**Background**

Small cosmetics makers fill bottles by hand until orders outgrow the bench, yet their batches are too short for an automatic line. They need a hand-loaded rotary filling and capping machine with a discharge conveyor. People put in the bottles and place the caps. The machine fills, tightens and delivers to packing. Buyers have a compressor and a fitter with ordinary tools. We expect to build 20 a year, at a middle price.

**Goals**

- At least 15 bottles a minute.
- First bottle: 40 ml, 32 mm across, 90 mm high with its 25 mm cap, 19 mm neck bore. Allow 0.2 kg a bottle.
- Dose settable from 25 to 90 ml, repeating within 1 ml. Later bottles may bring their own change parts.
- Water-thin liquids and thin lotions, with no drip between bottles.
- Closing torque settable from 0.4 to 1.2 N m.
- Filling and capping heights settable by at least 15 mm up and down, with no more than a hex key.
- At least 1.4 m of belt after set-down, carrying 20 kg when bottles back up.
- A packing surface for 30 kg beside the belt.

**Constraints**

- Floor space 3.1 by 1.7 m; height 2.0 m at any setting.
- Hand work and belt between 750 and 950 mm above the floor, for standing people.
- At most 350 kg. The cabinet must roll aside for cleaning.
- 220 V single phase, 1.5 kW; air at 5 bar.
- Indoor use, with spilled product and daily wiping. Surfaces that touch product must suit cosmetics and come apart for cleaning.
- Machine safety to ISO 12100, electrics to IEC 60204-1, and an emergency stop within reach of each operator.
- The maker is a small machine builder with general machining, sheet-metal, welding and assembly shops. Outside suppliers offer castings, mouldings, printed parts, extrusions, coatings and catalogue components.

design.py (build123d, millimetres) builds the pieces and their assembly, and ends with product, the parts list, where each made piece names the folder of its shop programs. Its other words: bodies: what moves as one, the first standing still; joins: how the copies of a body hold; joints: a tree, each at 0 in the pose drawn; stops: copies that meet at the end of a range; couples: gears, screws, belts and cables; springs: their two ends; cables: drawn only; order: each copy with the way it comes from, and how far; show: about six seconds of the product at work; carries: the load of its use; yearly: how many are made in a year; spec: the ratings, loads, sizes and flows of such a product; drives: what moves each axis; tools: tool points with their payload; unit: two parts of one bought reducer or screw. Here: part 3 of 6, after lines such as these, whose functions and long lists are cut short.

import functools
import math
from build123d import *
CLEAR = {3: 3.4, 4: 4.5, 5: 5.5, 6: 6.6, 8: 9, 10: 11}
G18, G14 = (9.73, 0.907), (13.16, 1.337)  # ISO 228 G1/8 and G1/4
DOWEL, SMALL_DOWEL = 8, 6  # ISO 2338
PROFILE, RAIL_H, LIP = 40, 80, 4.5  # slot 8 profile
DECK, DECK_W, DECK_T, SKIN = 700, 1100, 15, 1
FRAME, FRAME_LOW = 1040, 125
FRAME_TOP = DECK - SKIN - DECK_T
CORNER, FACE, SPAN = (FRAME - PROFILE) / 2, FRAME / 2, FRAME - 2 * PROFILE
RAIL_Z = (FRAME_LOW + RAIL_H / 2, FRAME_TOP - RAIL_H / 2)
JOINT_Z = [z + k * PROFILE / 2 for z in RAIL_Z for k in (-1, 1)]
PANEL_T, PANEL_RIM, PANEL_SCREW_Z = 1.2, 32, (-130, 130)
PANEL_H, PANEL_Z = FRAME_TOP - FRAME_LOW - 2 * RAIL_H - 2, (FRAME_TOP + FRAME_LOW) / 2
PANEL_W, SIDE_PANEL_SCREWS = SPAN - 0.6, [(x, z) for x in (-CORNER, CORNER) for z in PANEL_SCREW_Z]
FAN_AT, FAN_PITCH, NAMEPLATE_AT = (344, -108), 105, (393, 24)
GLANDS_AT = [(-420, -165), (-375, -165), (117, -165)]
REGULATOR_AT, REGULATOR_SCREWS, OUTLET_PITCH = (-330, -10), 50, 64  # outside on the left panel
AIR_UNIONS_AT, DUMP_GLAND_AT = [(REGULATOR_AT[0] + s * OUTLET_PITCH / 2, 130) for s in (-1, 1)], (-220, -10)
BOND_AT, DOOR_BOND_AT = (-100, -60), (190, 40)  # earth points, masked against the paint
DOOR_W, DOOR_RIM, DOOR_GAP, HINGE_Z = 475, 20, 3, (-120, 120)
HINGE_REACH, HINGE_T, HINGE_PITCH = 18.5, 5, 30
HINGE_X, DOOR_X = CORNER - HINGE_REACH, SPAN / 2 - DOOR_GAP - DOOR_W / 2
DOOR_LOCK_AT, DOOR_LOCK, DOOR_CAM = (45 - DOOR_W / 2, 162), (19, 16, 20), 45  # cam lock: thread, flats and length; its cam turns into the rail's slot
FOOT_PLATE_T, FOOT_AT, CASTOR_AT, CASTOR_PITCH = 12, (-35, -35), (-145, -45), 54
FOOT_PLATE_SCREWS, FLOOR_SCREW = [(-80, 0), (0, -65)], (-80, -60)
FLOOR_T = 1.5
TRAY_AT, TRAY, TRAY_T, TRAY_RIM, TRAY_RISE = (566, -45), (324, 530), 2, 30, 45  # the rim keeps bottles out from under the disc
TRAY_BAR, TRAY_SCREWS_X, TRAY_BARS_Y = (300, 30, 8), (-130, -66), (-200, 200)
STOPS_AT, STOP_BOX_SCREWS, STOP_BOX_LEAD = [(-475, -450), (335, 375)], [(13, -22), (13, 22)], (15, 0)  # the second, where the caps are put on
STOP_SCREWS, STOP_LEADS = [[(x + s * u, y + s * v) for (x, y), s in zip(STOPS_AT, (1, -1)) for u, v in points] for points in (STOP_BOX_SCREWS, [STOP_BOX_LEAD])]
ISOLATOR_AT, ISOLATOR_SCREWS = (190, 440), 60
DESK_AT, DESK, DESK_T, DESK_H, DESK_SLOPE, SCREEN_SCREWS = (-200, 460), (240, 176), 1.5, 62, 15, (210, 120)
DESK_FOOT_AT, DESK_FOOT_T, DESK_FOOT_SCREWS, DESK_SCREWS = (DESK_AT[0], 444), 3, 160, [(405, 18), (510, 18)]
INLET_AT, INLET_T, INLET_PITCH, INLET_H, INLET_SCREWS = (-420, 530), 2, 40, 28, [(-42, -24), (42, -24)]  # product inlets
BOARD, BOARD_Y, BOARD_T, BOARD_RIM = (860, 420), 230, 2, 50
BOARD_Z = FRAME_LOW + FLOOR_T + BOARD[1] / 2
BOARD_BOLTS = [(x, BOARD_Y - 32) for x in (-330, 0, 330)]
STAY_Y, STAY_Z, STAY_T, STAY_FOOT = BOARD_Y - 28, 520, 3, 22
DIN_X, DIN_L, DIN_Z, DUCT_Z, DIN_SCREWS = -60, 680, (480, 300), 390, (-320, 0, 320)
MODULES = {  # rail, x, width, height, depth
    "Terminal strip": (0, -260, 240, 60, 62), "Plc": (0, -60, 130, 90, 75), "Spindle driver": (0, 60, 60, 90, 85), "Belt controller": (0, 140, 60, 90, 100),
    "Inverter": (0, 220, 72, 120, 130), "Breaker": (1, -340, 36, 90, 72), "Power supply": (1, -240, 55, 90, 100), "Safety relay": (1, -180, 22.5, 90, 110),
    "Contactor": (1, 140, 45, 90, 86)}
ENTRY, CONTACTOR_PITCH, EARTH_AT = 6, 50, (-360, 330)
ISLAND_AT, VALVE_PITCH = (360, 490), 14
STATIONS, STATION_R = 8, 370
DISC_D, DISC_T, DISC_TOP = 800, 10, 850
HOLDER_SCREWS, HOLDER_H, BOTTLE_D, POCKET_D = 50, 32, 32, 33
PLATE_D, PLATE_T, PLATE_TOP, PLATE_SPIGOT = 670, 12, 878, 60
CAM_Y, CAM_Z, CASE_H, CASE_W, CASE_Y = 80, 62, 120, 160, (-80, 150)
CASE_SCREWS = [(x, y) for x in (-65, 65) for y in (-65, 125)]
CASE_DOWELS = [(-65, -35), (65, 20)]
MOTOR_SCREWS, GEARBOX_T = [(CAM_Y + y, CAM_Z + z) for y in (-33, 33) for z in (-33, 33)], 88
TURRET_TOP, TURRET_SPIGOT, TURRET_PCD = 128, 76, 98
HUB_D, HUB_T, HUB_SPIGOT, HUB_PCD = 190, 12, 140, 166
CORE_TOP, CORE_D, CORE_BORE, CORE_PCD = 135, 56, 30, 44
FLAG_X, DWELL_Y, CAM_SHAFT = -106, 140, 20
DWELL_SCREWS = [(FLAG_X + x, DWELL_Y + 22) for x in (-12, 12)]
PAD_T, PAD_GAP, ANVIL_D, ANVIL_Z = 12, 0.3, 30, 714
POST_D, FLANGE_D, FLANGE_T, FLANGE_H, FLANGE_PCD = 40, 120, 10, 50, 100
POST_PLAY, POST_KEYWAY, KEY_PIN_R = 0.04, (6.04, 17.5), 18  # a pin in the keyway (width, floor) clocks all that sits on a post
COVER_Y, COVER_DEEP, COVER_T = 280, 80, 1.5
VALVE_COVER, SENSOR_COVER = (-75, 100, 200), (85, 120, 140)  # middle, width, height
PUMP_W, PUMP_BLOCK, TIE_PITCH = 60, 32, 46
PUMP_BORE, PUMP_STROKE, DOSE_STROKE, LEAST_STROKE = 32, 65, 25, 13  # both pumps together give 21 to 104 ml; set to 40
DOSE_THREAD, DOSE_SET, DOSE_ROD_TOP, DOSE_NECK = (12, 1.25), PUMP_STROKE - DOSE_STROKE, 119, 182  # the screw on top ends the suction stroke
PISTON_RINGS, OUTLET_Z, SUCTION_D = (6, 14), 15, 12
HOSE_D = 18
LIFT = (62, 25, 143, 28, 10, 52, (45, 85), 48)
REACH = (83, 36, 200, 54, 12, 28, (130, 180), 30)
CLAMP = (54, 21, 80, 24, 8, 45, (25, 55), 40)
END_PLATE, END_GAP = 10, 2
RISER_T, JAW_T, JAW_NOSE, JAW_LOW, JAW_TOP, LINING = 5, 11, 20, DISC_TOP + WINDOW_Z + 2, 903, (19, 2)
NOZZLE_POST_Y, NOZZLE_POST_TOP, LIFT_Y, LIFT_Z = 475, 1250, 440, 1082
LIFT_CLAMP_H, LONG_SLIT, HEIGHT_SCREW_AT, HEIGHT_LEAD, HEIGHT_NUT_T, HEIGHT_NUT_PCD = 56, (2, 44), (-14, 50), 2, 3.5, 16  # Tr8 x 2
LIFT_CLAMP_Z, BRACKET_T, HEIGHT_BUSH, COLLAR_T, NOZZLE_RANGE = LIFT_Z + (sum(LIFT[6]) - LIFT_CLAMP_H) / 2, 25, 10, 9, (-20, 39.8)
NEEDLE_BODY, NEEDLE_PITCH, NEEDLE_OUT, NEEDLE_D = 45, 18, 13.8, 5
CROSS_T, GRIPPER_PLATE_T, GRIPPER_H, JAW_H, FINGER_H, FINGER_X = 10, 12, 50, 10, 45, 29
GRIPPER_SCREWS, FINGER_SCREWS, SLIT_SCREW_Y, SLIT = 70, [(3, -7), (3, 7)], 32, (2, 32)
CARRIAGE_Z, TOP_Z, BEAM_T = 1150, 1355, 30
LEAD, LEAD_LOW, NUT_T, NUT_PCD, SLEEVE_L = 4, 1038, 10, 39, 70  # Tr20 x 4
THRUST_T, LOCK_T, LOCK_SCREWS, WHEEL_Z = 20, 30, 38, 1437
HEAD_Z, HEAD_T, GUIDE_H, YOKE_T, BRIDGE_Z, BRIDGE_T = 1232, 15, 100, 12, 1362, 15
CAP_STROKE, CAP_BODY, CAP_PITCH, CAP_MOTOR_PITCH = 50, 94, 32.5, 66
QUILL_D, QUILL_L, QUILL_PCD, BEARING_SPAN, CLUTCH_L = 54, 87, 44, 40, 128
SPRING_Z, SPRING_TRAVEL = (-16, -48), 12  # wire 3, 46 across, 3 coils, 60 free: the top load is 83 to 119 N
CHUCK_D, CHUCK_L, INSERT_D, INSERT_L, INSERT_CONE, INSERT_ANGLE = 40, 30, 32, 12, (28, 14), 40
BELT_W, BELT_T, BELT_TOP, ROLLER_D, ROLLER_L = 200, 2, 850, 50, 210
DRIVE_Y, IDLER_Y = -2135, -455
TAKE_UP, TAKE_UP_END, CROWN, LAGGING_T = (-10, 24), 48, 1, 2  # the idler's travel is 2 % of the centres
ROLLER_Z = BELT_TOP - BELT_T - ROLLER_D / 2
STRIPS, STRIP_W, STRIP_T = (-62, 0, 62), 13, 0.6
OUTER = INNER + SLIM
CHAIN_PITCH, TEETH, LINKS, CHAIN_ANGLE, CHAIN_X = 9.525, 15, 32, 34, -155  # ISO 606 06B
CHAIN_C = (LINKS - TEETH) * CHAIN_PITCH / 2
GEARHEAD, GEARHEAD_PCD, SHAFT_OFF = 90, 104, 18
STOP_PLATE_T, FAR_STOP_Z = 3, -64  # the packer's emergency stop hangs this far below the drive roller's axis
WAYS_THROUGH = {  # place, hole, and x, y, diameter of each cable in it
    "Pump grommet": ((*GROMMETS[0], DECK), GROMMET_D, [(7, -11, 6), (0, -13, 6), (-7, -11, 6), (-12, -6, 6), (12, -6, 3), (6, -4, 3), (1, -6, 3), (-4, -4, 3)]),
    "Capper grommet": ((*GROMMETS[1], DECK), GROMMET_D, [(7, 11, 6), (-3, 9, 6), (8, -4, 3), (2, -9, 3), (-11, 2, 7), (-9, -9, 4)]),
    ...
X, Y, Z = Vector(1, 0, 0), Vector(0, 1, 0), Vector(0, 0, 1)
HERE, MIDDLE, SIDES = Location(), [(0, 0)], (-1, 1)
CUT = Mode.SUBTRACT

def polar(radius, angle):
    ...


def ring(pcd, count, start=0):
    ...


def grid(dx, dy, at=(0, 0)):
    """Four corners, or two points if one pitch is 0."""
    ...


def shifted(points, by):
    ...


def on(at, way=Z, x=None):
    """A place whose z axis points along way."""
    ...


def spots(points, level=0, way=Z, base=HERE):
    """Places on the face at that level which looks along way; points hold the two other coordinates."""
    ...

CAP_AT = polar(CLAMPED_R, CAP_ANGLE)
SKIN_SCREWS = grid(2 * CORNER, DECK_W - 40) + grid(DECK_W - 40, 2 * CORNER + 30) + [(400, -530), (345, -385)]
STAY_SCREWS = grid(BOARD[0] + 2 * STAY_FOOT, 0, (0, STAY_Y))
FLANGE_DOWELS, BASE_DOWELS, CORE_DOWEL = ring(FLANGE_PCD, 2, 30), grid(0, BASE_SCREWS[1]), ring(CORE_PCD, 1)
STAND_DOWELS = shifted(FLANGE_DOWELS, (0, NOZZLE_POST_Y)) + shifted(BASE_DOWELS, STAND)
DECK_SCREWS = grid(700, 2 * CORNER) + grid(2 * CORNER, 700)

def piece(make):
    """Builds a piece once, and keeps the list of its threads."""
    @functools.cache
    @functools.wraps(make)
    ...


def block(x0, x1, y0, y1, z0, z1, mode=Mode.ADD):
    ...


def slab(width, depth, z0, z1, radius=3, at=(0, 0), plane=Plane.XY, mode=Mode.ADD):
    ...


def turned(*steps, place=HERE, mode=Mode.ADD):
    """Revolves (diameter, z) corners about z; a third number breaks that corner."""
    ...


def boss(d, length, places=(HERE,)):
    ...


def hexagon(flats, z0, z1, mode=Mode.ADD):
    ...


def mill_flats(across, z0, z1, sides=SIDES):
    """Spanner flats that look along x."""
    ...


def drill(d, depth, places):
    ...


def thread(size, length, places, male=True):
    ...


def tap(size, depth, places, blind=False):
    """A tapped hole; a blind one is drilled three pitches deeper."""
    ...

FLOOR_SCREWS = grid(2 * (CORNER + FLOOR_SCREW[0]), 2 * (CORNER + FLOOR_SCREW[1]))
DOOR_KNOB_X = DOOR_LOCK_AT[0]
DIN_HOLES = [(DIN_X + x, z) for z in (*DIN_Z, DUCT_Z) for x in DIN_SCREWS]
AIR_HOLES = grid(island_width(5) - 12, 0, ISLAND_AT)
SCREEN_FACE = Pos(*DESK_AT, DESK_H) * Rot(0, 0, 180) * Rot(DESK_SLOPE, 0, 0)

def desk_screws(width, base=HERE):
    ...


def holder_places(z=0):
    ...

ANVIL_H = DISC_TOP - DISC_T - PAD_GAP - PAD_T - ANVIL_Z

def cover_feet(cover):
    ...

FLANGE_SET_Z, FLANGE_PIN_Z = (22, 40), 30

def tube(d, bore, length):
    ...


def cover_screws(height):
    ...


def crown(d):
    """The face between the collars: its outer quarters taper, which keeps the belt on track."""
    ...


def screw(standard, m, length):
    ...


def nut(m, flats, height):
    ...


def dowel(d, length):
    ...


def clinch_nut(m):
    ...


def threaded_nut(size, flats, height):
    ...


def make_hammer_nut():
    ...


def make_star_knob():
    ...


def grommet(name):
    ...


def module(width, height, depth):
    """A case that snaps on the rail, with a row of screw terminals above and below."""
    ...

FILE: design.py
@piece
def make_regulator():
    with BuildPart() as unit:
        slab(80, 44, 0, 44, 3)
        turned((0, -105), (10, -105), (10, -95), (36, -88), (36, 0), (30, 0), (30, 60, 3), (0, 60), place=on((0, 0, 22), Y))
        boss(36, 14, spots(MIDDLE, 44))
        drill(CLEAR[4], 44, spots(grid(REGULATOR_SCREWS, 0), 44))
        drill(8, 10, spots([(0, 22)], -40, -X) + spots(grid(OUTLET_PITCH, 0, (0, 26)), 22, Y))
    return unit.part


# Cam indexer and its motor: the deck is z = 0

CAM_AXIS = on((0, CAM_Y, CAM_Z), X)
TURRET_BEARINGS, CAM_BEARINGS = (20, 94), (-66, 50)


@piece
def make_indexer_housing():
    with BuildPart() as housing:
        slab(CASE_W, CASE_Y[1] - CASE_Y[0], 0, CASE_H, 4, (0, sum(CASE_Y) / 2))
        turned((0, 18), (96, 18), (96, 20), (104, 20), (104, 32), (96, 32), (96, 40), (122, 40), (122, 86), (96, 86), (96, 94), (104, 94), (104, 106), (85, 106), (85, 112),
               (122, 112), (122, CASE_H), (0, CASE_H), mode=CUT)
        turned((0, -80), (25.4, -80), (25.4, -66), (52, -66), (52, -45), (90, -45), (90, 45), (52, 45), (52, 66), (25.4, 66), (25.4, 80), (0, 80), place=CAM_AXIS, mode=CUT)
        boss(CORE_D, CORE_TOP)
        drill(CORE_BORE, CORE_TOP, spots(MIDDLE, CORE_TOP))
        drill(34, 4, spots(MIDDLE, CORE_TOP))
        tap(6, 14, spots(ring(CORE_PCD, 4, 45), CORE_TOP) + spots(CASE_SCREWS, CASE_H))
        tap(10, 22, spots(CASE_SCREWS, 0, -Z))
        drill(DOWEL, 15, spots(CASE_DOWELS, 0, -Z))
        drill(SMALL_DOWEL, 12, spots(CORE_DOWEL, CORE_TOP))
        tap(8, 16, spots(MOTOR_SCREWS, CASE_W / 2, X))
    return housing.part


@piece
def make_indexer_turret():
    with BuildPart() as turret:
        turned((57, 20), (84, 20), (84, 113), (120, 113), (120, TURRET_TOP), (TURRET_SPIGOT - 0.02, TURRET_TOP), (TURRET_SPIGOT - 0.02, TURRET_TOP + 6, 0.5), (57, TURRET_TOP + 6))
        boss(16, 16, [Rot(0, 0, 360 * (k + 0.5) / STATIONS) * on((40, 0, CAM_Z), X) for k in range(STATIONS)])  # cam rollers
        tap(8, 15, spots(ring(TURRET_PCD, 6), TURRET_TOP))
        drill(DOWEL, 12, spots(ring(TURRET_PCD, 1, 30), TURRET_TOP))
    return turret.part


@piece
def make_indexer_cam():  # the rib is left off
    with BuildPart() as cam:
        turned((0, -114), (20, -114, 1), (20, -80), (25, -80), (25, -32), (66, -32), (66, 32), (25, 32), (25, 82), (20, 82), (20, 165, 1), (0, 165))
        tap(8, 19, spots(MIDDLE, 165))
        Torus(CAM_Y, 57.5, mode=CUT)
        block(8, 12.5, -3, 3, 95, 155)
    return cam.part


@piece
def make_turret_bearing():
    return tube(104, 84.06, 12)


@piece
def make_cam_bearing():
    return tube(52, 25.06, 16)


@piece
def make_index_motor():
    face = CASE_W / 2
    with BuildPart() as motor:
        slab(130, 90, face, face + GEARBOX_T, 6, (CAM_Y + 20, CAM_Z), Plane.YZ)
        turned((0, 85), (86, 85), (86, 200), (91, 200), (91, 265, 6), (0, 265), place=on((face + GEARBOX_T / 2, CAM_Y, CAM_Z), Y))
        slab(70, 50, face + 75, face + 135, 5, (240, CAM_Z), Plane.YZ)  # terminal box
        drill(35.1, 90, spots([(CAM_Y, CAM_Z)], face + 90, X))
        drill(CLEAR[8], GEARBOX_T, spots(MOTOR_SCREWS, face + GEARBOX_T, X))
    return motor.part


@piece
def make_index_motor_sleeve():
    with BuildPart() as sleeve:
        turned((20, 82), (35, 82), (35, 170), (20, 170))
        block(0, 12.8, -3, 3, 82, 170, CUT)
    return sleeve.part


def barrel_sensor(front):
    """M12 x 1; its lock nut bears on z = 0 and it looks along -z."""
    with BuildPart() as sensor:
        turned((0, -front), (12, -front, 0.5), (12, 55 - front), (6, 58 - front), (0, 58 - front))
        hexagon(17, 0, 4)
        thread((12, 1), front, [HERE])
    return sensor.part


@piece
def make_dwell_switch():
    return barrel_sensor(27)


@piece
def make_photo_sensor():
    return barrel_sensor(40)


# Air parts

def throttle(size, flats, length):
    """The tube leaves along +x, 12 above the seat."""
    d = size[0] if isinstance(size, tuple) else size
    with BuildPart() as elbow:
        turned((0, -length), (d, -length, 0.4), (d, 0), (flats - 0.5, 0), (flats - 0.5, 19), (4, 19), (4, 23), (8, 23), (8, 27, 0.5), (0, 27))
        hexagon(flats, 0, 4)
        boss(10, 18, [on((0, 0, 12), X)])
        drill(6, 12, [on((18, 0, 12), X)])
        drill(2.5, 18, [on((18, 0, 12), X)])
        drill(3, length + 14, spots(MIDDLE, -length, -Z))
        thread(size, length, [HERE])
    return elbow.part


@piece
def make_small_throttle():
    return throttle(5, 9, 3.5)


@piece
def make_throttle():
    return throttle(G18, 13, 6)


def guided_ports(size):
    return spots([(size[1] / 2, z) for z in (12, size[2] - 12)], size[0] / 2, X)


def guided_screws(size):
    return spots([p for z in size[6] for p in grid(size[5], 0, (0, z))], size[1], Y)


def guided_tool(size, thickness=0):
    return spots(grid(size[7], 0, (0, size[1] / 2)), -END_GAP - END_PLATE - thickness, -Z)


def guided_body(size):
    """It is screwed down on y = 0; the rods leave at z = 0 toward -z."""
    width, thick, length, pitch, rod = size[:5]
    with BuildPart() as body:
        slab(width, thick, 0, length, 2, (0, thick / 2))
        drill(rod + 0.1, length - 4, spots(grid(pitch, 0, (0, thick / 2)), 0, -Z))
        for s in SIDES:  # switch grooves
            block(s * 4, s * 8, thick - 4, thick, 0, length, CUT)
        drill(CLEAR[4], thick, guided_screws(size))
        tap(5, 5, guided_ports(size))
    return body.part


def guided_slide(size):
    width, thick, length, pitch, rod = size[:5]
    with BuildPart() as slide:
        slab(width - 2, thick - 2, -END_GAP - END_PLATE, -END_GAP, 2, (0, thick / 2))
        boss(rod, length - 3, spots(grid(pitch, 0, (0, thick / 2)), -END_GAP))
        tap(5, END_PLATE, guided_tool(size))
    return slide.part


@piece
def make_lift_cylinder():
    return guided_body(LIFT)


@piece
def make_lift_slide():
    return guided_slide(LIFT)


@piece
def make_reach_cylinder():
    return guided_body(REACH)


@piece
def make_reach_slide():
    return guided_slide(REACH)


@piece
def make_clamp_cylinder():
    return guided_body(CLAMP)


@piece
def make_clamp_slide():
    return guided_slide(CLAMP)


@piece
def make_jaw_lining():
    height, outer = LINING[0], BOTTLE_D + 2 * LINING[1]
    with BuildPart() as lining:
        turned((BOTTLE_D, 0), (outer, 0), (outer, height), (BOTTLE_D, height), place=Pos(0, JAW_T + BOTTLE_D / 2))
        block(-JAW_NOSE / 2, JAW_NOSE / 2, 0, JAW_T + 5, 0, height, Mode.INTERSECT)
    return lining.part


@piece
def make_reed_switch():
    with BuildPart() as switch:
        block(-2, 2, -4, 1, -11, 11)
    return switch.part


DOSE_PORTS = [on((0, -20, 10), -Y, -X), on((0, 20, 138), Y, -Z)]


@piece
def make_dosing_cylinder():
    """The shoulder is z = 0 and the rod points down."""
    with BuildPart() as body:
        turned((14.1, -20), (30, -20, 1), (30, 0), (44, 0), (44, 22), (42, 22), (42, 123), (41, 124.5), (42, 126), (42, 150, 1.5), (30, 150), (30, DOSE_NECK, 3), (0, DOSE_NECK),
               (0, 150), (14.1, 150))
        tap(DOSE_THREAD, DOSE_NECK - 150, spots(MIDDLE, DOSE_NECK))
        drill(16, 3, [port * Pos(0, 0, 3) for port in DOSE_PORTS])
        tap(G18, 7.5, DOSE_PORTS)
        thread((30, 1.5), 20, [HERE])
    return body.part


@piece
def make_dosing_rod():
    with BuildPart() as rod:
        turned((0, -PUMP_BLOCK - 14), (10, -PUMP_BLOCK - 14, 0.7), (10, -PUMP_BLOCK), (14, -PUMP_BLOCK), (14, DOSE_ROD_TOP), (0, DOSE_ROD_TOP))
        thread((10, 1.25), 14, spots(MIDDLE, -PUMP_BLOCK))
    return rod.part


@piece
def make_dose_screw():  # one turn is 1 ml
    d, low, top = DOSE_THREAD[0], DOSE_ROD_TOP - DOSE_SET, DOSE_NECK + 6 + DOSE_STROKE - LEAST_STROKE
    with BuildPart() as adjuster:
        turned((0, low), (d, low, 1), (d, top, 1), (0, top))
        hexagon(6, top - 6, top, CUT)
        thread(DOSE_THREAD, top - low, spots(MIDDLE, top))
    return adjuster.part


@piece
def make_dose_nut():
    return threaded_nut(DOSE_THREAD, 19, 6)


@piece
def make_band_switch():
    with BuildPart() as switch:
        boss(43.2, 8, spots(MIDDLE, -4))
        block(-4, 4, 20, 28, -12, 12)
        drill(42, 24, spots(MIDDLE, 12))
    return switch.part


def check_valve(hose, nut):
    with BuildPart() as valve:
        turned((7, -7), (G14[0], -7, 0.7), (G14[0], 0), (18, 0), (18, 28), (nut, 28, 1), (nut, 46, 1), (hose, 46), (hose, 36), (7, 36))
        hexagon(19, 0, 10)
        drill(7, 52, spots(MIDDLE, 45))
        thread(G14, 7, [HERE])
    return valve.part


@piece
def make_suction_valve():
    return check_valve(SUCTION_D, 20)


@piece
def make_delivery_valve():
    return check_valve(HOSE_D, 23)


@piece
def make_hose_elbow():
    with BuildPart() as elbow:
        turned((0, -7), (G14[0], -7, 0.7), (G14[0], 0), (16, 0), (16, 28, 2), (0, 28))
        hexagon(17, 0, 6)
        boss(11, 14, [on((0, 0, 19), X)])
        turned((7, 14), (23, 14, 1), (23, 36, 1), (HOSE_D, 36), (HOSE_D, 26), (7, 26), place=on((0, 0, 19), X))
        drill(7, 32, [on((32, 0, 19), X)])
        drill(8, 31, spots(MIDDLE, -7, -Z))
        thread(G14, 7, [HERE])
    return elbow.part


NEEDLE_PORTS = [on((0, -14.5, z), -Y, s * X) for z, s in ((6, -1), (NEEDLE_BODY - 6, 1))]


@piece
def make_needle_cylinder():  # ISO 21287 16 x 10
    with BuildPart() as body:
        slab(29, 29, 0, NEEDLE_BODY)
        drill(8.1, NEEDLE_BODY - 10, spots(MIDDLE, 0, -Z))
        drill(3.3, NEEDLE_BODY, spots(grid(NEEDLE_PITCH, NEEDLE_PITCH), NEEDLE_BODY))
        tap(5, 5, NEEDLE_PORTS)
        block(10.5, 14.5, -2, 2, 0, NEEDLE_BODY, CUT)  # switch groove
    return body.part


@piece
def make_needle_rod():
    with BuildPart() as rod:
        turned((0, -NEEDLE_OUT), (8, -NEEDLE_OUT, 0.5), (8, 24), (0, 24))
        tap(4, 10, spots(MIDDLE, -NEEDLE_OUT, -Z))
    return rod.part


SMALL_WHEEL_Z, LOW_COLLAR_Z = NOZZLE_POST_TOP + 1, LIFT_CLAMP_Z - HEIGHT_NUT_T - 3 + NOZZLE_RANGE[0] - COLLAR_T


@piece
def make_height_screw():  # the trapezoidal thread is drawn plain
    top = SMALL_WHEEL_Z + 16 - LOW_COLLAR_Z
    with BuildPart() as spindle:
        turned((0, -2), (8, -2, 0.5), (8, top, 0.5), (0, top))
        mill_flats(6, top - 14, top, [1])
    return spindle.part


@piece
def make_height_nut():
    with BuildPart() as lead:
        turned((8.1, -HEIGHT_NUT_T), (22, -HEIGHT_NUT_T), (22, 0), (10.2, 0), (10.2, 11.5, 0.5), (8.1, 11.5))
        drill(CLEAR[3], HEIGHT_NUT_T, spots(ring(HEIGHT_NUT_PCD, 4, 45)))
    return lead.part


@piece
def make_height_bush():
    with BuildPart() as bush:
        turned((8.06, -9), (10, -9, 0.3), (10, 0), (15, 0), (15, 1), (8.06, 1))
    return bush.part


@piece
def make_height_collar():
    return tube(18, 8, COLLAR_T)


@piece
def make_small_handwheel():
    with BuildPart() as wheel:
        turned((8, 0), (18, 0, 0.5), (18, 24), (46, 25), (48, 23), (60, 23, 2), (60, 31, 2), (48, 31), (46, 29), (0, 29), (0, 16), (8, 16))
        turned((0, 29), (8, 29), (8, 40), (12, 60), (12, 72, 2), (0, 72), place=Pos(-22, 0))
        tap(4, 6, spots([(0, 9)], 9, X))
    return wheel.part


GRIPPER_PORTS = [on((x, 15, -25), Y, Z) for x in (-14, 14)]


@piece
def make_gripper():
    with BuildPart() as body:
        slab(82, 30, -GRIPPER_H, 0, 2)
        block(-41, 41, -4.05, 4.05, -GRIPPER_H, 4 - GRIPPER_H, CUT)
        block(-41, 41, -8.05, 8.05, 3.95 - GRIPPER_H, 10.05 - GRIPPER_H, CUT)
        drill(22, 2, spots([(0, -24)], -15, -Y))
        drill(7, 4, spots(grid(56, 20, (0, -24)), -15, -Y))
        tap(4, 10, spots(grid(GRIPPER_SCREWS, 0)))
        tap(5, 5, GRIPPER_PORTS)
        block(-2, 2, 11, 15, -36, 0, CUT)  # switch groove
    return body.part


@piece
def make_gripper_jaw():
    with BuildPart() as jaw:
        block(-10, 10, -13, 13, -JAW_H, -0.1)
        block(-10, 10, -4, 4, -1, 4)
        block(-10, 10, -8, 8, 4, 10)
        tap(4, 8, spots(FINGER_SCREWS, -JAW_H, -Z))
    return jaw.part


CAP_PORTS = [on((0, 23.5, z), Y, -X) for z in (9, CAP_BODY - 9)]


@piece
def make_capper_cylinder():  # ISO 21287 32 x 50
    with BuildPart() as body:
        slab(47, 47, 0, CAP_BODY, 6)
        drill(12.1, CAP_BODY, spots(MIDDLE, CAP_BODY))
        for s in SIDES:
            block(-23.5, -19.5, s * 4, s * 8, 0, CAP_BODY, CUT)
        tap(6, 14, spots(grid(CAP_PITCH, CAP_PITCH), 0, -Z))
        tap(G18, 7.5, CAP_PORTS)
    return body.part


@piece
def make_capper_rod():
    low, stop = HEAD_Z + HEAD_T + GUIDE_H + YOKE_T - BRIDGE_Z - BRIDGE_T, CAP_BODY + CAP_STROKE
    with BuildPart() as rod:  # through rod with its stroke sleeve
        turned((0, low), (12, low, 0.5), (12, stop), (28, stop, 3), (28, stop + 30), (24, stop + 32), (24, stop + 78, 2), (0, stop + 78))
        tap(8, 16, spots(MIDDLE, low, -Z))
    return rod.part


# Capper drive

@piece
def make_lead_screw():  # the trapezoidal thread is drawn plain
    shoulder, neck, top = TOP_Z - 1.2 - LEAD_LOW, TOP_Z + BEAM_T + THRUST_T - 1 - LEAD_LOW, WHEEL_Z + 18 - LEAD_LOW
    with BuildPart() as spindle:
        turned((0, 0), (20, 0, 1), (20, shoulder), (15, shoulder), (15, neck), (12, neck), (12, top, 0.5), (0, top))
        block(5, 7, -6, 6, top - 16, top, CUT)
        tap(8, 16, spots(MIDDLE, 0, -Z))
        thread((15, 1), 10, spots(MIDDLE, neck))
    return spindle.part


@piece
def make_lead_nut():
    with BuildPart() as lead:
        turned((20.1, -NUT_T), (48, -NUT_T), (48, 0), (29.96, 0), (29.96, 30, 1), (20.1, 30))
        drill(CLEAR[4], NUT_T, spots(ring(NUT_PCD, 4, 45)))
    return lead.part


@piece
def make_lead_bush():
    with BuildPart() as bush:
        turned((15.06, -1), (23, -1), (23, 0), (17, 0), (17, 16, 0.3), (15.06, 16))
    return bush.part


@piece
def make_thrust_seat():
    with BuildPart() as seat:
        turned((16, 0), (28, 0), (28, 2.7), (25, 2.7), (25, 6.3), (18, 6.3), (18, 2.7), (16, 2.7))
    return seat.part


@piece
def make_thrust_washer():
    return tube(27.8, 15, 2.7)


@piece
def make_thrust_nut():
    with BuildPart() as lock:
        boss(25, 8)
        tap((15, 1), 8, spots(MIDDLE, 8))
        with PolarLocations(12.5, 4):
            Box(4, 4, 20, mode=CUT)
    return lock.part


@piece
def make_handwheel():
    with BuildPart() as wheel:
        turned((12, 0), (26, 0), (28, 13), (66, 14), (68, 11), (82, 11, 3), (82, 23, 3), (68, 23), (66, 20), (0, 22), (0, 18), (12, 18))
        turned((0, 20), (13, 20), (17, 44), (17, 56, 3), (0, 56), place=Pos(*polar(32, 250)))
        tap(5, 9, spots([(0, 6)], 14, X))
    return wheel.part


@piece
def make_clamping_lever():
    with BuildPart() as lever:
        turned((0, -16), (6, -16, 0.6), (6, 0), (13, 0), (13, 6), (18.5, 6), (16.5, 26, 1.5), (0, 26))
        for x, z, wide, high in ((0, 18, 11.5, 9), (19, 22, 10, 8), (41, 31, 12, 8), (63, 35, 12.5, 7.5)):
            with BuildSketch(Plane((x, 0, z), x_dir=Y, z_dir=X)):
                Ellipse(wide / 2, high / 2)
        loft()
        thread(6, 16, [HERE])
    return lever.part


@piece
def make_cap_motor():
    with BuildPart() as motor:
        slab(80, 80, 0, 42, 6)
        turned((0, -3), (31.96, -3), (31.96, 0), (76, 0), (76, 92, 3), (0, 92))
        drill(12.1, 33, spots(MIDDLE, -3, -Z))
        tap(5, 14, spots(grid(CAP_MOTOR_PITCH, CAP_MOTOR_PITCH), 0, -Z))
    return motor.part


@piece
def make_cap_motor_shaft():
    with BuildPart() as shaft:
        turned((0, -34), (12, -34, 0.5), (12, 29), (0, 29))
        block(5, 7, -6, 6, -34, -14, CUT)
    return shaft.part


@piece
def make_clutch_hub():  # the housing slides on its stem, whose splines are left off
    seat = SPRING_Z[0]
    with BuildPart() as hub:
        turned((0, 0), (20, 0), (20, -12), (50, -12, 1), (50, seat), (39, seat), (39, seat - 8), (24, seat - 8), (24, -70), (30, -70), (30, -74), (0, -74))
        tap(12, 22, [HERE])
    return hub.part


@piece
def make_clutch_spring():
    return tube(46, 40, SPRING_Z[0] - SPRING_Z[1])


@piece
def make_clutch():
    seat, floor = SPRING_Z[1], -74 - SPRING_TRAVEL
    with BuildPart() as housing:
        turned((0, floor), (31, floor), (31, -70), (24.1, -70), (24.1, seat + 6), (39, seat + 6), (39, seat), (50, seat, 1), (50, -80), (48, -80), (48, -82), (50, -82),
               (50, -115, 1), (20, -115), (20, -101), (42, -101), (42, -91), (0, -91))
    return housing.part


@piece
def make_clutch_quill():
    with BuildPart() as quill:
        turned((0, -92), (41, -92), (41, -101), (20, -101), (20, -CLUTCH_L), (12, -CLUTCH_L), (12, -CLUTCH_L - 16, 1), (0, -CLUTCH_L - 16))
        thread(12, 16, spots(MIDDLE, -CLUTCH_L))
        mill_flats(17, 2 - CLUTCH_L, 11 - CLUTCH_L)
    return quill.part


@piece
def make_chuck_insert():  # one cone, too steep to lock on a cap; it is 0.6 larger than its cup
    mouth, throat = INSERT_CONE
    depth = (mouth - throat) / 2 / math.tan(math.radians(INSERT_ANGLE))
    with BuildPart() as insert:
        turned((mouth, 0), (INSERT_D + 0.6, 0), (INSERT_D + 0.6, INSERT_L, 1), (throat, INSERT_L), (throat, depth))
    return insert.part


# Belt drive

def band(width, inner, thick):
    with BuildPart() as loop:
        with BuildSketch():
            with Locations(((IDLER_Y - DRIVE_Y) / 2, 0)):
                SlotCenterToCenter(IDLER_Y - DRIVE_Y, inner + 2 * thick)
                SlotCenterToCenter(IDLER_Y - DRIVE_Y, inner, mode=CUT)
        extrude(amount=width / 2, both=True)
    return loop.part


@piece
def make_belt():
    return band(BELT_W, ROLLER_D, BELT_T)


@piece
def make_belt_strip():
    return band(STRIP_W, ROLLER_D + 2 * BELT_T, STRIP_T)


@piece
def make_roller_lagging():
    with BuildPart() as sleeve:
        turned(*crown(ROLLER_D), *crown(ROLLER_D - 2 * LAGGING_T)[::-1])
    return sleeve.part


@piece
def make_belt_motor():
    """The gearhead's face is z = 0, and the motor lies toward +z."""
    with BuildPart() as motor:
        slab(GEARHEAD, GEARHEAD, 0, 62, 5)
        slab(GEARHEAD, GEARHEAD, 63, 73, 8)
        turned((0, 60), (86, 60), (86, 140), (83, 140), (83, 144), (91, 144), (91, 196, 4), (0, 196))
        boss(34, 4, spots([(0, SHAFT_OFF)], 0, -Z))
        drill(15.1, 44, spots([(0, SHAFT_OFF)], -4, -Z))
        tap(6, 16, spots(ring(GEARHEAD_PCD, 4, 45), 0, -Z))
        boss(10, 5, spots(ring(GEARHEAD_PCD, 4, 45), 73))
        drill(7, 3, spots(ring(60, 12), 196))  # fan inlet
    return motor.part


@piece
def make_belt_motor_shaft():
    with BuildPart() as shaft:
        turned((0, -32), (15, -32, 0.5), (15, 39), (0, 39))
        block(4.5, 9.5, -2.5, 2.5, -29, -9)
    return shaft.part

@piece
def make_key():
    with BuildPart() as key:
        with BuildSketch():
            SlotOverall(20, 5)
        extrude(amount=5)
    return key.part


CHAIN_R, CHAIN_ROLLER = CHAIN_PITCH / 2 / math.sin(math.pi / TEETH), 6.35


@piece
def make_sprocket():
    with BuildPart() as sprocket:
        turned((15, -2.65), (40, -2.65), (49.6, -1.4), (49.6, 1.4), (40, 2.65), (34, 2.65), (34, 22.35), (15, 22.35))
        with BuildSketch():
            with PolarLocations(CHAIN_R, TEETH):
                Circle(0.51 * CHAIN_ROLLER)
                Polygon((-1.2, -3), (3, -4.7), (3, 4.7), (-1.2, 3), align=None)
        extrude(amount=2.65, both=True, mode=CUT)
        block(0, 9.8, -2.5, 2.5, -3, 23, CUT)
        tap(5, 8, spots([(0, 12.5)], 17, X))
    return sprocket.part


def chain_pins():
    """From the top of the sprocket at the origin, round the one at x = CHAIN_C."""
    run, wrap = CHAIN_C / CHAIN_PITCH, TEETH / 2
    half = [Vector(s * CHAIN_PITCH, CHAIN_R) if s < run else Vector(CHAIN_C, 0) + Vector(0, CHAIN_R).rotate(Axis.Z, (run - s) * 180 / wrap) for s in range(LINKS // 2)]
    return half + [Vector(CHAIN_C, 0) - pin for pin in half]


@piece
def make_chain():
    pins = chain_pins()
    with BuildPart() as chain:
        for first, z, thick, high in ((0, 3.56, 1.4, 8.2), (1, 4.84, 1.05, 8)):
            links = list(zip(pins, pins[1:] + pins[:1]))[first::2]
            with BuildSketch(Plane.XY.offset(z - thick / 2), Plane.XY.offset(-z - thick / 2)):
                with Locations(*[Location((a + b) / 2, math.degrees(math.atan2((b - a).Y, (b - a).X))) for a, b in links]):
                    SlotCenterToCenter(CHAIN_PITCH, high)
            extrude(amount=thick)
        with Locations(*pins):
            Cylinder(CHAIN_ROLLER / 2, 5.72)
            Cylinder(1.64, 13.5)
    return chain.part


# What stands on the deck

@piece
def make_parts_bin():
    with BuildPart() as tub:
        with BuildSketch():
            RectangleRounded(176, 116, 14)
        extrude(amount=62, taper=-6)
        slab(198, 138, 58, 62, 22)
        with BuildSketch(Plane.XY.offset(2)):
            RectangleRounded(172, 112, 12)
        extrude(amount=60, taper=-6, mode=CUT)
    return tub.part


@piece
def make_bottle():
    with BuildPart() as bottle:
        turned((0, 0), (BOTTLE_D, 0, 1.5), (BOTTLE_D, 70), (22, 75), (22, 88), (19, 88), (19, 74), (BOTTLE_D - 2, 69), (BOTTLE_D - 2, 2), (0, 2))
    return bottle.part


@piece
def make_jar():
    with BuildPart() as jar:
        turned((0, 0), (88, 0, 5), (88, 122), (76, 138), (46, 146), (46, 168), (43, 168), (43, 144), (74, 136), (85, 121), (85, 2, 4), (0, 2))
    return jar.part


@piece
def make_jar_cap():
    with BuildPart() as cap:
        turned((46, 148), (52, 148), (52, 172, 2), (0, 172), (0, 168), (46, 168))
    return cap.part


# Parts list: what each piece is, and where its copies stand

ALU, EXTRUDED, STEEL, STAINLESS = "aluminium 6061-T6", "aluminium 6063-T6", "mild steel S235", "stainless steel 304"
FREE_CUTTING, WETTED, ACETAL, PANEL, GALVANISED = "stainless steel 303", "stainless steel 316", "acetal (POM)", "steel DC01", "galvanised steel DX51D"
FINISH = {ALU: "aluminium", EXTRUDED: "aluminium", STEEL: "zinc steel", ACETAL: "white plastic", PANEL: "white paint", GALVANISED: "zinc steel"}
BLUE, BLACK, GREY = "#24468f paint", "black plastic", "grey plastic"
PIECES, PLACES, SHAPES = {}, {}, {}


def made(name, material, places, finish=None):
    PIECES[name] = {"folder": name.lower().replace(" ", "_"), "material": material, "finish": finish or FINISH.get(material, "stainless steel")}
    PLACES[name] = places if isinstance(places, list) else [places]


def bought(name, what, material, finish, grams, places, **more):
    PIECES[name] = {"bought": what, "material": material, "finish": finish, "grams": grams, **more}
    PLACES[name] = places if isinstance(places, list) else [places]


def standard(name, what, shape, places):
    PIECES[name], SHAPES[name], PLACES[name] = {"bought": what, **({"finish": "stainless steel"} if what.startswith(("ISO", "ROD")) else {})}, shape, places


def screws(name, m, length, places, kind="ISO4762"):
    standard(name, f"{kind} {'' if kind == 'TAPPING' else 'M'}{m}x{length}", lambda: screw(kind, m, length), places)


def buttons(name, m, length, places):
    screws(name, m, length, places, "ISO7380")


def under(name, depth, flip=False):
    return [place * Pos(0, 0, -depth) * Rot(180 * flip, 0, 0) for place in PLACES[name]]


def slot_nuts(name, heads, depth, grooves):
    places = [on((head * Pos(0, 0, -depth - LIP)).position, head.z_axis.direction, groove) for head, groove in zip(heads, grooves * len(heads))]
    bought(name, "hammer nut for profile 40, slot 8, M6, steel", "mild steel", "zinc steel", 4.6, places)
    SHAPES[name] = make_hammer_nut


def bearing(name, number, outer, middle, width, places):
    standard(name + " inner ring", f"BEARING {number}", lambda: tube(middle, 15, width), places)
    standard(name + " outer ring", f"BEARING {number}", lambda: tube(outer, middle + 0.6, width), places)


# Cabinet
WALLS = [Rot(0, 0, turn) for turn in (0, 180, 90, 270)]  # front, rear, right, left
FRONT = on((0, -FACE, PANEL_Z), -Y)
RIGHT, LEFT = [wall * FRONT * Pos(0, 0, PANEL_T) for wall in WALLS[2:]]
made("Cabinet post", EXTRUDED, spots(grid(2 * CORNER, 2 * CORNER), FRAME_LOW))
made("Cabinet rail", EXTRUDED, [wall * on((-SPAN / 2, -CORNER, z), X) for z in RAIL_Z for wall in WALLS])
buttons("Frame screw", 8, 20, [p for rail in PLACES["Cabinet rail"] for p in spots(grid(0, PROFILE), -LIP, -Z, rail) + spots(grid(0, PROFILE), SPAN + LIP, Z, rail)])
FOOT_LOW, QUARTERS = FRAME_LOW - FOOT_PLATE_T, grid(2, 2)


def in_corners(points):
    return [(sx * (CORNER + x), sy * (CORNER + y)) for sx, sy in QUARTERS for x, y in points]


made("Foot plate", STEEL, [on((sx * CORNER, sy * CORNER, FOOT_LOW if sx * sy > 0 else FRAME_LOW), sx * sy * Z, sx * X) for sx, sy in QUARTERS])
screws("Corner screw", 8, 25, spots(in_corners(MIDDLE), FOOT_LOW, -Z))
screws("Foot plate screw", 6, 20, spots(in_corners(FOOT_PLATE_SCREWS), FOOT_LOW, -Z))
slot_nuts("Foot plate nut", PLACES["Foot plate screw"], FOOT_PLATE_T, [X, Y])
bought("Machine foot", "stainless machine mount M16 x 100, plate 80", "stainless steel", "stainless steel", 420, spots(in_corners([FOOT_AT])))
standard("Foot nut", "ISO4035 M16", lambda: nut(16, 24, 8), spots(in_corners([FOOT_AT]), FOOT_LOW - 8))
bought("Castor", "swivel castor 75, plate 70 x 70, 120 kg", "steel and nylon", BLACK, 480, spots(in_corners([CASTOR_AT]), FOOT_LOW))
screws("Castor screw", 6, 12, spots(in_corners(grid(CASTOR_PITCH, CASTOR_PITCH, CASTOR_AT)), FOOT_LOW - 3, -Z))
made("Floor sheet", GALVANISED, Pos(0, 0, FRAME_LOW))
buttons("Floor screw", 6, 10, spots(FLOOR_SCREWS, FRAME_LOW + FLOOR_T))
made("Front panel", PANEL, FRONT * Rot(0, 180, 0))
made("Right panel", PANEL, RIGHT * Rot(0, 180, 0))
made("Left panel", PANEL, LEFT * Rot(0, 180, 0))
buttons("Panel screw", 6, 10, [p for s in SIDES for p in spots([(y, -PROFILE / 2) for y in PANEL_SCREW_Z], s * (PANEL_W / 2 - PANEL_T), -s * X, FRONT)])
slot_nuts("Panel nut", PLACES["Panel screw"], PANEL_T + (SPAN - PANEL_W) / 2, [Z])
buttons("Side panel screw", 6, 10, spots(SIDE_PANEL_SCREWS, base=RIGHT) + spots(SIDE_PANEL_SCREWS, base=LEFT))
slot_nuts("Side panel nut", PLACES["Side panel screw"], PANEL_T, [Z])
made("Rating plate", "aluminium 5052-H32", FRONT * Pos(*NAMEPLATE_AT), "#6f9cc4 paint")
bought("Fan filter", "filter grille for a 120 fan", "ABS", BLACK, 70, FRONT * Pos(*FAN_AT))
bought("Fan", "cabinet fan 120 x 38, 24 V 6 W", "PBT", BLACK, 260, spots([FAN_AT], -PANEL_T, -Z, FRONT))
screws("Fan screw", 4, 14, spots(grid(FAN_PITCH, FAN_PITCH, FAN_AT), 5, base=FRONT))
bought("Cable gland", "cable gland M20 x 1.5", "PA6", BLACK, 12, spots(GLANDS_AT, base=FRONT))
made("Inlet bracket", STAINLESS, Pos(*INLET_AT, DECK))
bought("Inlet union", "bulkhead push-in union M20 x 1.5, 12 mm tube", WETTED, "stainless steel", 55, spots(grid(INLET_PITCH, 0, (0, INLET_H)), 0, Y, PLACES["Inlet bracket"][0]))
bought("Gland nut", "lock nut M20 x 1.5", "brass", "nickel", 10, under("Cable gland", PANEL_T, True) + under("Inlet union", INLET_T, True))
bought("Regulator", "air filter-regulator with gauge, pressure switch and soft-start dump valve 24 V 2 W, 8 mm push-in ports", "aluminium", "aluminium", 480, LEFT * Pos(*REGULATOR_AT))
screws("Regulator screw", 4, 50, spots(grid(REGULATOR_SCREWS, 0, REGULATOR_AT), 44, base=LEFT))
standard("Regulator nut", "ISO4032 M4", lambda: nut(4, 7, 3.2), under("Regulator screw", 44 + PANEL_T, True))
bought("Air union", "bulkhead push-in union M16 x 1.5, 8 mm tube", "brass", "nickel", 30, spots(AIR_UNIONS_AT, base=LEFT))
bought("Small gland", "cable gland M16 x 1.5", "PA6", BLACK, 7, LEFT * Pos(*DUMP_GLAND_AT))
bought("Small gland nut", "lock nut M16 x 1.5", "brass", "nickel", 8, under("Air union", PANEL_T, True) + under("Small gland", PANEL_T, True))
DOORS = [Pos(0, FACE, PANEL_Z) * Rot(0, turn, 0) for turn in (0, 180)]
HINGES = [door * Pos(HINGE_X, HINGE_T, z) for door in DOORS for z in HINGE_Z]
made("Door", PANEL, [door * on((DOOR_X, 0, 0), -Y) for door in DOORS])
bought("Frame leaf", "profile hinge 50 x 56", "zinc", "black paint", 45, HINGES)
bought("Door leaf", "profile hinge 50 x 56", "zinc", "black paint", 40, HINGES)
screws("Hinge screw", 6, 16, [p for s in (1, -1) for hinge in HINGES for p in spots(grid(0, HINGE_PITCH, (s * HINGE_REACH, 0)), 0, Y, hinge)], "ISO10642")
slot_nuts("Hinge nut", PLACES["Hinge screw"][:8], HINGE_T, [Z])
KNOB = ("star knob 32, M6x12 stud, DIN 6336", "PA6", BLACK, 14)
bought("Door knob", *KNOB, [door * on((DOOR_X + DOOR_KNOB_X, 0, 0), Y) for door in DOORS])
SHAPES["Door knob"] = make_star_knob
standard("Door nut", "ISO4032 M6", lambda: nut(6, 10, 5.2), under("Hinge screw", HINGE_T + PANEL_T, True)[8:] + under("Door knob", PANEL_T, True))
bought("Door catch", "magnetic door catch for profile, 40 N", "PA6", BLACK, 35, spots(grid(260, 0, (0, SPAN / 2)), JOINT_Z[1]))
screws("Catch screw", 6, 16, [p for catch in PLACES["Door catch"] for p in spots(grid(36, 0), -5, -Y, catch)])
slot_nuts("Catch nut", PLACES["Catch screw"], 5, [X])
CAM_LOCK, LOCKS = "quarter-turn key lock M19 x 1 with a 45 mm cam", [door * Pos(*DOOR_LOCK_AT) * Rot(0, 180, 0) for door in PLACES["Door"]]
bought("Lock barrel", CAM_LOCK, "zinc", "chrome", 20.8, LOCKS)
bought("Lock plug", CAM_LOCK, "zinc", "chrome", 28, LOCKS)
bought("Lock nut", CAM_LOCK, "steel", "zinc steel", 3.2, under("Lock barrel", PANEL_T, True))
made("Deck plate", ALU, Pos(0, 0, FRAME_TOP))
screws("Deck corner screw", 8, 20, spots(in_corners(MIDDLE), FRAME_TOP + DECK_T - 9))
screws("Deck screw", 6, 16, spots(DECK_SCREWS, FRAME_TOP + DECK_T - 9))
slot_nuts("Deck nut", PLACES["Deck screw"], DECK_T - 9, 4 * [X] + 4 * [Y])
made("Deck skin", STAINLESS, on((0, 0, DECK), -Z))
buttons("Skin screw", 5, 10, spots(SKIN_SCREWS, DECK))
buttons("Inlet screw", 5, 12, spots(shifted(INLET_SCREWS, INLET_AT), DECK + INLET_T))
for entry, (centre, bore, _) in WAYS_THROUGH.items():
    bought(entry, f"push-in membrane grommet for a {bore} hole, pierced for its cables", "rubber EPDM", "grey rubber", round(0.006 * bore ** 2, 1), on(centre, Z if centre[2] >= DECK else -Z))
    SHAPES[entry] = lambda entry=entry: grommet(entry)
FAR_STOP = on((OUTER + COVER_T + STOP_PLATE_T, DRIVE_Y, ROLLER_Z + FAR_STOP_Z), X)
PLACES["Stop grommet"] = spots(STOP_LEADS, FRAME_TOP, -Z) + spots([STOP_BOX_LEAD], -STOP_PLATE_T, -Z, FAR_STOP)
bought("Deck bush", "push-in cable bush for a 30 bore", "PA6", BLACK, 2, spots(MIDDLE, FRAME_TOP, -Z))
TRAYS = [Pos(s * TRAY_AT[0], TRAY_AT[1], DECK) * Rot(0, 0, 90 - 90 * s) for s in SIDES]
made("Tray block", ALU, [tray * Pos(0, y) for tray in TRAYS for y in TRAY_BARS_Y])
made("Tray bar", STAINLESS, [tray * Pos(0, y, TRAY_RISE) for tray in TRAYS for y in TRAY_BARS_Y])
made("Tray", STAINLESS, [tray * Pos(0, 0, TRAY_RISE + TRAY_BAR[2]) for tray in TRAYS])
screws("Tray screw", 6, 70, [bar * Pos(x, 0, TRAY_BAR[2] + TRAY_T) for bar in PLACES["Tray bar"] for x in TRAY_SCREWS_X])
STOP_BOX = "emergency stop station, 40 mm head, 2 NC, with reset button"
STOPS = [Pos(*at, DECK) * Rot(0, 0, turn) for at, turn in zip(STOPS_AT, (0, 180))] + [FAR_STOP]
bought("Stop box", STOP_BOX, "ABS", GREY, 120, STOPS)
bought("Stop head", STOP_BOX, "PA6", "red plastic", 14, under("Stop box", -55))
bought("Reset button", STOP_BOX, "PA6", BLACK, 5, [box * on((0, -34, 22), -Y) for box in STOPS])
screws("Stop box screw", 4, 25, spots(STOP_SCREWS, FRAME_TOP, -Z))
screws("Far stop screw", 4, 12, spots(STOP_BOX_SCREWS, -STOP_PLATE_T, -Z, FAR_STOP))
bought("Isolator", "enclosed mains isolator switch 16 A, 2-pole, lockable, IP65", "PA6", GREY, 260, Pos(*ISOLATOR_AT, DECK))
screws("Isolator screw", 4, 25, spots(grid(ISOLATOR_SCREWS, 0, ISOLATOR_AT), FRAME_TOP, -Z))
SCREEN = Pos(0, 0, DECK) * SCREEN_FACE
made("Desk foot", STAINLESS, Pos(*DESK_FOOT_AT, DECK))
buttons("Desk foot screw", 5, 12, spots(grid(DESK_FOOT_SCREWS, 0, DESK_FOOT_AT), DECK + DESK_FOOT_T))
made("Screen desk", STAINLESS, SCREEN * Rot(0, 180, 0))
buttons("Desk screw", 4, 8, desk_screws(DESK[0], Pos(0, 0, DECK)))
bought("Touch screen", "touch screen 7 inch, 24 V 6 W, front IP65", "ABS", BLACK, 600, SCREEN)
buttons("Screen screw", 4, 6, spots(grid(*SCREEN_SCREWS), -DESK_T, -Z, SCREEN))


# Controls
def mounted(x, z):
    return on((x, BOARD_Y, z), Y, -X)


def on_rail(name, *entry, offsets=(0,)):
    rail, x, *size = MODULES[name]
    bought(name, *entry, [mounted(x + offset, DIN_Z[rail]) for offset in offsets])
    SHAPES[name] = lambda: module(*size)


made("Control plate", GALVANISED, on((0, BOARD_Y, BOARD_Z), -Y))
screws("Control plate screw", 6, 12, spots(BOARD_BOLTS, FRAME_LOW + FLOOR_T + BOARD_T))
standard("Control plate nut", "ISO4032 M6", lambda: nut(6, 10, 5.2), under("Control plate screw", FLOOR_T + BOARD_T, True))
made("Plate stay", GALVANISED, [on((s * BOARD[0] / 2, STAY_Y, FRAME_TOP), -Z, s * Y) for s in SIDES])
screws("Stay screw", 6, 12, [on((s * (BOARD[0] / 2 + STAY_T), STAY_Y, STAY_Z), s * X) for s in SIDES] + spots(STAY_SCREWS, FRAME_TOP - STAY_T, -Z))
standard("Stay nut", "ISO4032 M6", lambda: nut(6, 10, 5.2), under("Stay screw", STAY_T + BOARD_T, True)[:2])
bought("Din rail", "DIN rail 35 x 7.5, 680 long", "steel", "zinc steel", 230, [mounted(DIN_X, z) for z in DIN_Z])
bought("Wire duct", "slotted wiring duct 50 x 60, 680 long", "PVC", GREY, 220, mounted(DIN_X, DUCT_Z))
standard("Plate clinch nut", "CLINCH M4", lambda: clinch_nut(4), spots(DIN_HOLES + AIR_HOLES, BOARD_Y - BOARD_T, -Y))
buttons("Rail screw", 4, 6, spots(DIN_HOLES, BOARD_Y + 1, Y))
on_rail("Terminal strip", "rail terminals, 48 ways, with fuses and earth", "PA6", GREY, 480)
on_rail("Plc", "PLC 24 V 10 W, 24 inputs, 16 outputs", "ABS", "dark grey plastic", 550)
on_rail("Spindle driver", "brushless motor driver 230 V 60 W", "ABS", BLACK, 400)
on_rail("Belt controller", "speed controller for AC gear motor 60 W, 230 V", "ABS", GREY, 220)
on_rail("Inverter", "inverter 230 V 0.2 kW with brake output and torque trip", "ABS", "dark grey plastic", 900)
on_rail("Breaker", "residual-current circuit breaker C10, 30 mA, 2-pole", "PA6", "white plastic", 220)
on_rail("Power supply", "rail power supply 24 V 100 W, 4.2 A", "ABS", "dark grey plastic", 420)
on_rail("Safety relay", "two-channel safety relay 24 V with monitored reset", "PA6", "yellow plastic", 190)
on_rail("Contactor", "contactor 12 A, 24 V coil, with mirror contact", "PA6", "white plastic", 350, offsets=(0, CONTACTOR_PITCH))
bought("Lower island", "valve island, five 5/2 valves 24 V 1 W, pilot checks on the lifting ports only", "aluminium", "aluminium", 650, mounted(*ISLAND_AT))
BONDS = [wall * Pos(*BOND_AT) for wall in (RIGHT, LEFT, FRONT)] + [door * Pos(*DOOR_BOND_AT) * Rot(0, 180, 0) for door in PLACES["Door"]]
bought("Earth tag", "crimp ring tag M5, 2.5 mm2", "copper", "yellow plastic", 2,
       [on((*EARTH_AT, FRAME_TOP), -Z, -Y)] + [bond * on((0, 0, -PANEL_T), -Z, way) for bond, way in zip(BONDS, (Y, Y, Y, -Y, Y))])
bought("Earth lock washer", "toothed contact washer for M5", "spring steel", "zinc steel", 0.25, under("Earth tag", -0.8))
SHAPES["Earth lock washer"] = lambda: tube(10, 5.3, 0.6)
screws("Earth screw", 5, 10, spots([EARTH_AT], FRAME_TOP - 1.4, -Z))
buttons("Bond screw", 5, 10, BONDS)
standard("Bond nut", "ISO4032 M5", lambda: nut(5, 8, 4.7), under("Bond screw", PANEL_T + 1.4, True))
bought("Mains plug", "mains plug 250 V 10 A with earth", "PVC", BLACK, 45, on((-250, 440, 19), Y))
screws("Air unit screw", 4, 50, spots(AIR_HOLES, BOARD_Y + 44, Y))

# Index table
BASE = Pos(0, 0, DECK)
HUB_Z, PLATE_LOW = DECK + TURRET_TOP, PLATE_TOP - PLATE_T
INDEXER = "cam indexing gearbox, 80 centres, 8 stops, 270 degree index, fixed hollow centre"
INDEX_MOTOR = "spiral-bevel hollow-shaft gear motor 120 W, 230 V, 15:1, 93 rpm, 10.4 N m, with brake"
bought("Indexer housing", INDEXER, "cast iron", "grey paint", 18000, BASE)
bought("Indexer turret", INDEXER, "alloy steel", "ground steel", 3300, BASE)
bought("Indexer cam", INDEXER, "alloy steel", "ground steel", 1700, BASE * CAM_AXIS)
bought("Turret bearing", INDEXER, "bearing steel", "ground steel", 230, spots(MIDDLE, DECK + TURRET_BEARINGS[0]) + spots(MIDDLE, DECK + TURRET_BEARINGS[1]))
bought("Cam bearing", INDEXER, "bearing steel", "ground steel", 160, [BASE * CAM_AXIS * Pos(0, 0, z) for z in CAM_BEARINGS])
screws("Indexer screw", 10, 35, spots(CASE_SCREWS, FRAME_TOP, -Z))
standard("Indexer dowel", "ISO2338 8x28", lambda: dowel(8, 28), spots(CASE_DOWELS, DECK - 14))
bought("Index motor", INDEX_MOTOR, "aluminium", "grey paint", 5500, BASE)
bought("Index motor sleeve", INDEX_MOTOR, "steel", "steel", 430, BASE * CAM_AXIS)
bought("Cam end washer", "shaft end washer 30 for M8", "steel", "zinc steel", 15, BASE * CAM_AXIS * Pos(0, 0, 170))
SHAPES["Cam end washer"] = lambda: tube(30, 8.4, 3)
screws("Cam end screw", 8, 20, under("Cam end washer", -3))
screws("Index motor screw", 8, 100, spots(MOTOR_SCREWS, CASE_W / 2 + GEARBOX_T, X, BASE))
FLAG = BASE * CAM_AXIS * Pos(0, 0, FLAG_X - 6) * Rot(0, 0, -90)
made("Timing flag", STEEL, FLAG)
screws("Flag screw", 5, 8, spots([(0, 6)], -18, -Y, FLAG), "ISO4026")
made("Dwell bracket", STAINLESS, Pos(FLAG_X, DWELL_Y, DECK))
screws("Dwell screw", 5, 16, spots(DWELL_SCREWS, DECK + 3))
bought("Dwell switch", "inductive sensor M12, range 4 mm, 24 V, PNP", "brass", "nickel", 30, on((FLAG_X, DWELL_Y + 3, DECK + CAM_Z), Y))
made("Drip shield", STAINLESS, on((0, 0, DECK + CASE_H + SKIN), -Z))
buttons("Shield screw", 6, 10, spots(CASE_SCREWS, DECK + CASE_H + SKIN))
made("Anvil", FREE_CUTTING, Pos(*CAP_AT, ANVIL_Z))
standard("Anvil nut", "ISO4035 M12", lambda: nut(12, 18, 6), spots([CAP_AT], DECK))
made("Anvil pad", ACETAL, Pos(*CAP_AT, ANVIL_Z + ANVIL_H))
screws("Pad screw", 5, 16, spots([CAP_AT], ANVIL_Z + ANVIL_H + PAD_T - 6))
made("Hub", "steel C45", Pos(0, 0, HUB_Z), "blackened steel")
screws("Hub screw", 8, 25, spots(ring(TURRET_PCD, 6), DISC_TOP - 10))
standard("Hub dowel", "ISO2338 8x20", lambda: dowel(8, 20), spots(ring(TURRET_PCD, 1, 30), HUB_Z - 10) + spots(ring(HUB_PCD, 2, 30), HUB_Z + 1))
made("Disc", ALU, Pos(0, 0, DISC_TOP - DISC_T))
screws("Disc screw", 8, 20, spots(ring(HUB_PCD, 6), DISC_TOP))
made("Bottle holder", ACETAL, holder_places(DISC_TOP))
screws("Holder screw", 5, 14, [p for holder in PLACES["Bottle holder"] for p in spots(grid(0, HOLDER_SCREWS), 6, base=holder)])
made("Centre column", ALU, Pos(0, 0, DECK + CORE_TOP))
screws("Centre screw", 6, 30, spots(ring(CORE_PCD, 4, 45), PLATE_LOW - 11))
standard("Core dowel", "ISO2338 6x20", lambda: dowel(6, 20), spots(CORE_DOWEL, DECK + CORE_TOP - 10))
made("Fixed plate", ALU, Pos(0, 0, PLATE_LOW), "grey anodised aluminium")
standard("Plate dowel", "ISO2338 8x28", lambda: dowel(8, 28), spots(FLANGE_DOWELS, PLATE_LOW - 9))
standard("Stand dowel", "ISO2338 8x20", lambda: dowel(8, 20), spots(STAND_DOWELS, DECK - 11))
made("Post flange", ALU, [Pos(0, 0, PLATE_TOP), Pos(0, NOZZLE_POST_Y, DECK)])
screws("Centre flange screw", 6, 35, spots(ring(FLANGE_PCD, 6), FLANGE_T, base=PLACES["Post flange"][0]))
screws("Rear flange screw", 6, 25, spots(ring(FLANGE_PCD, 6), FLANGE_T, base=PLACES["Post flange"][1]))
screws("Post set screw", 8, 10, [p for foot in PLACES["Post flange"] for p in spots([(0, z) for z in FLANGE_SET_Z], 30 - POST_PLAY / 2, Y, foot)], "ISO4026")
made("Centre post", STAINLESS, Pos(0, 0, PLATE_TOP + FLANGE_T))
BOXES = [on((cover[0], COVER_Y, PLATE_TOP), -Y) for cover in (VALVE_COVER, SENSOR_COVER)]
HOOD = on((0, 0, COVER_DEEP), -Z, -X)
made("Valve box", PANEL, BOXES[0], BLUE)
made("Sensor box", PANEL, BOXES[1], BLUE)
made("Valve hood", PANEL, BOXES[0] * HOOD, BLUE)
made("Sensor hood", PANEL, BOXES[1] * HOOD, BLUE)
buttons("Box screw", 5, 12, spots(cover_feet(VALVE_COVER) + cover_feet(SENSOR_COVER), PLATE_TOP + COVER_T))
buttons("Hood screw", 3, 6, [p for box, cover in zip(BOXES, (VALVE_COVER, SENSOR_COVER)) for s in SIDES for p in spots(cover_screws(cover[2]), s * cover[1] / 2, s * X, box)])
standard("Box clinch nut", "CLINCH M3", lambda: clinch_nut(3), under("Hood screw", 2 * COVER_T, True))
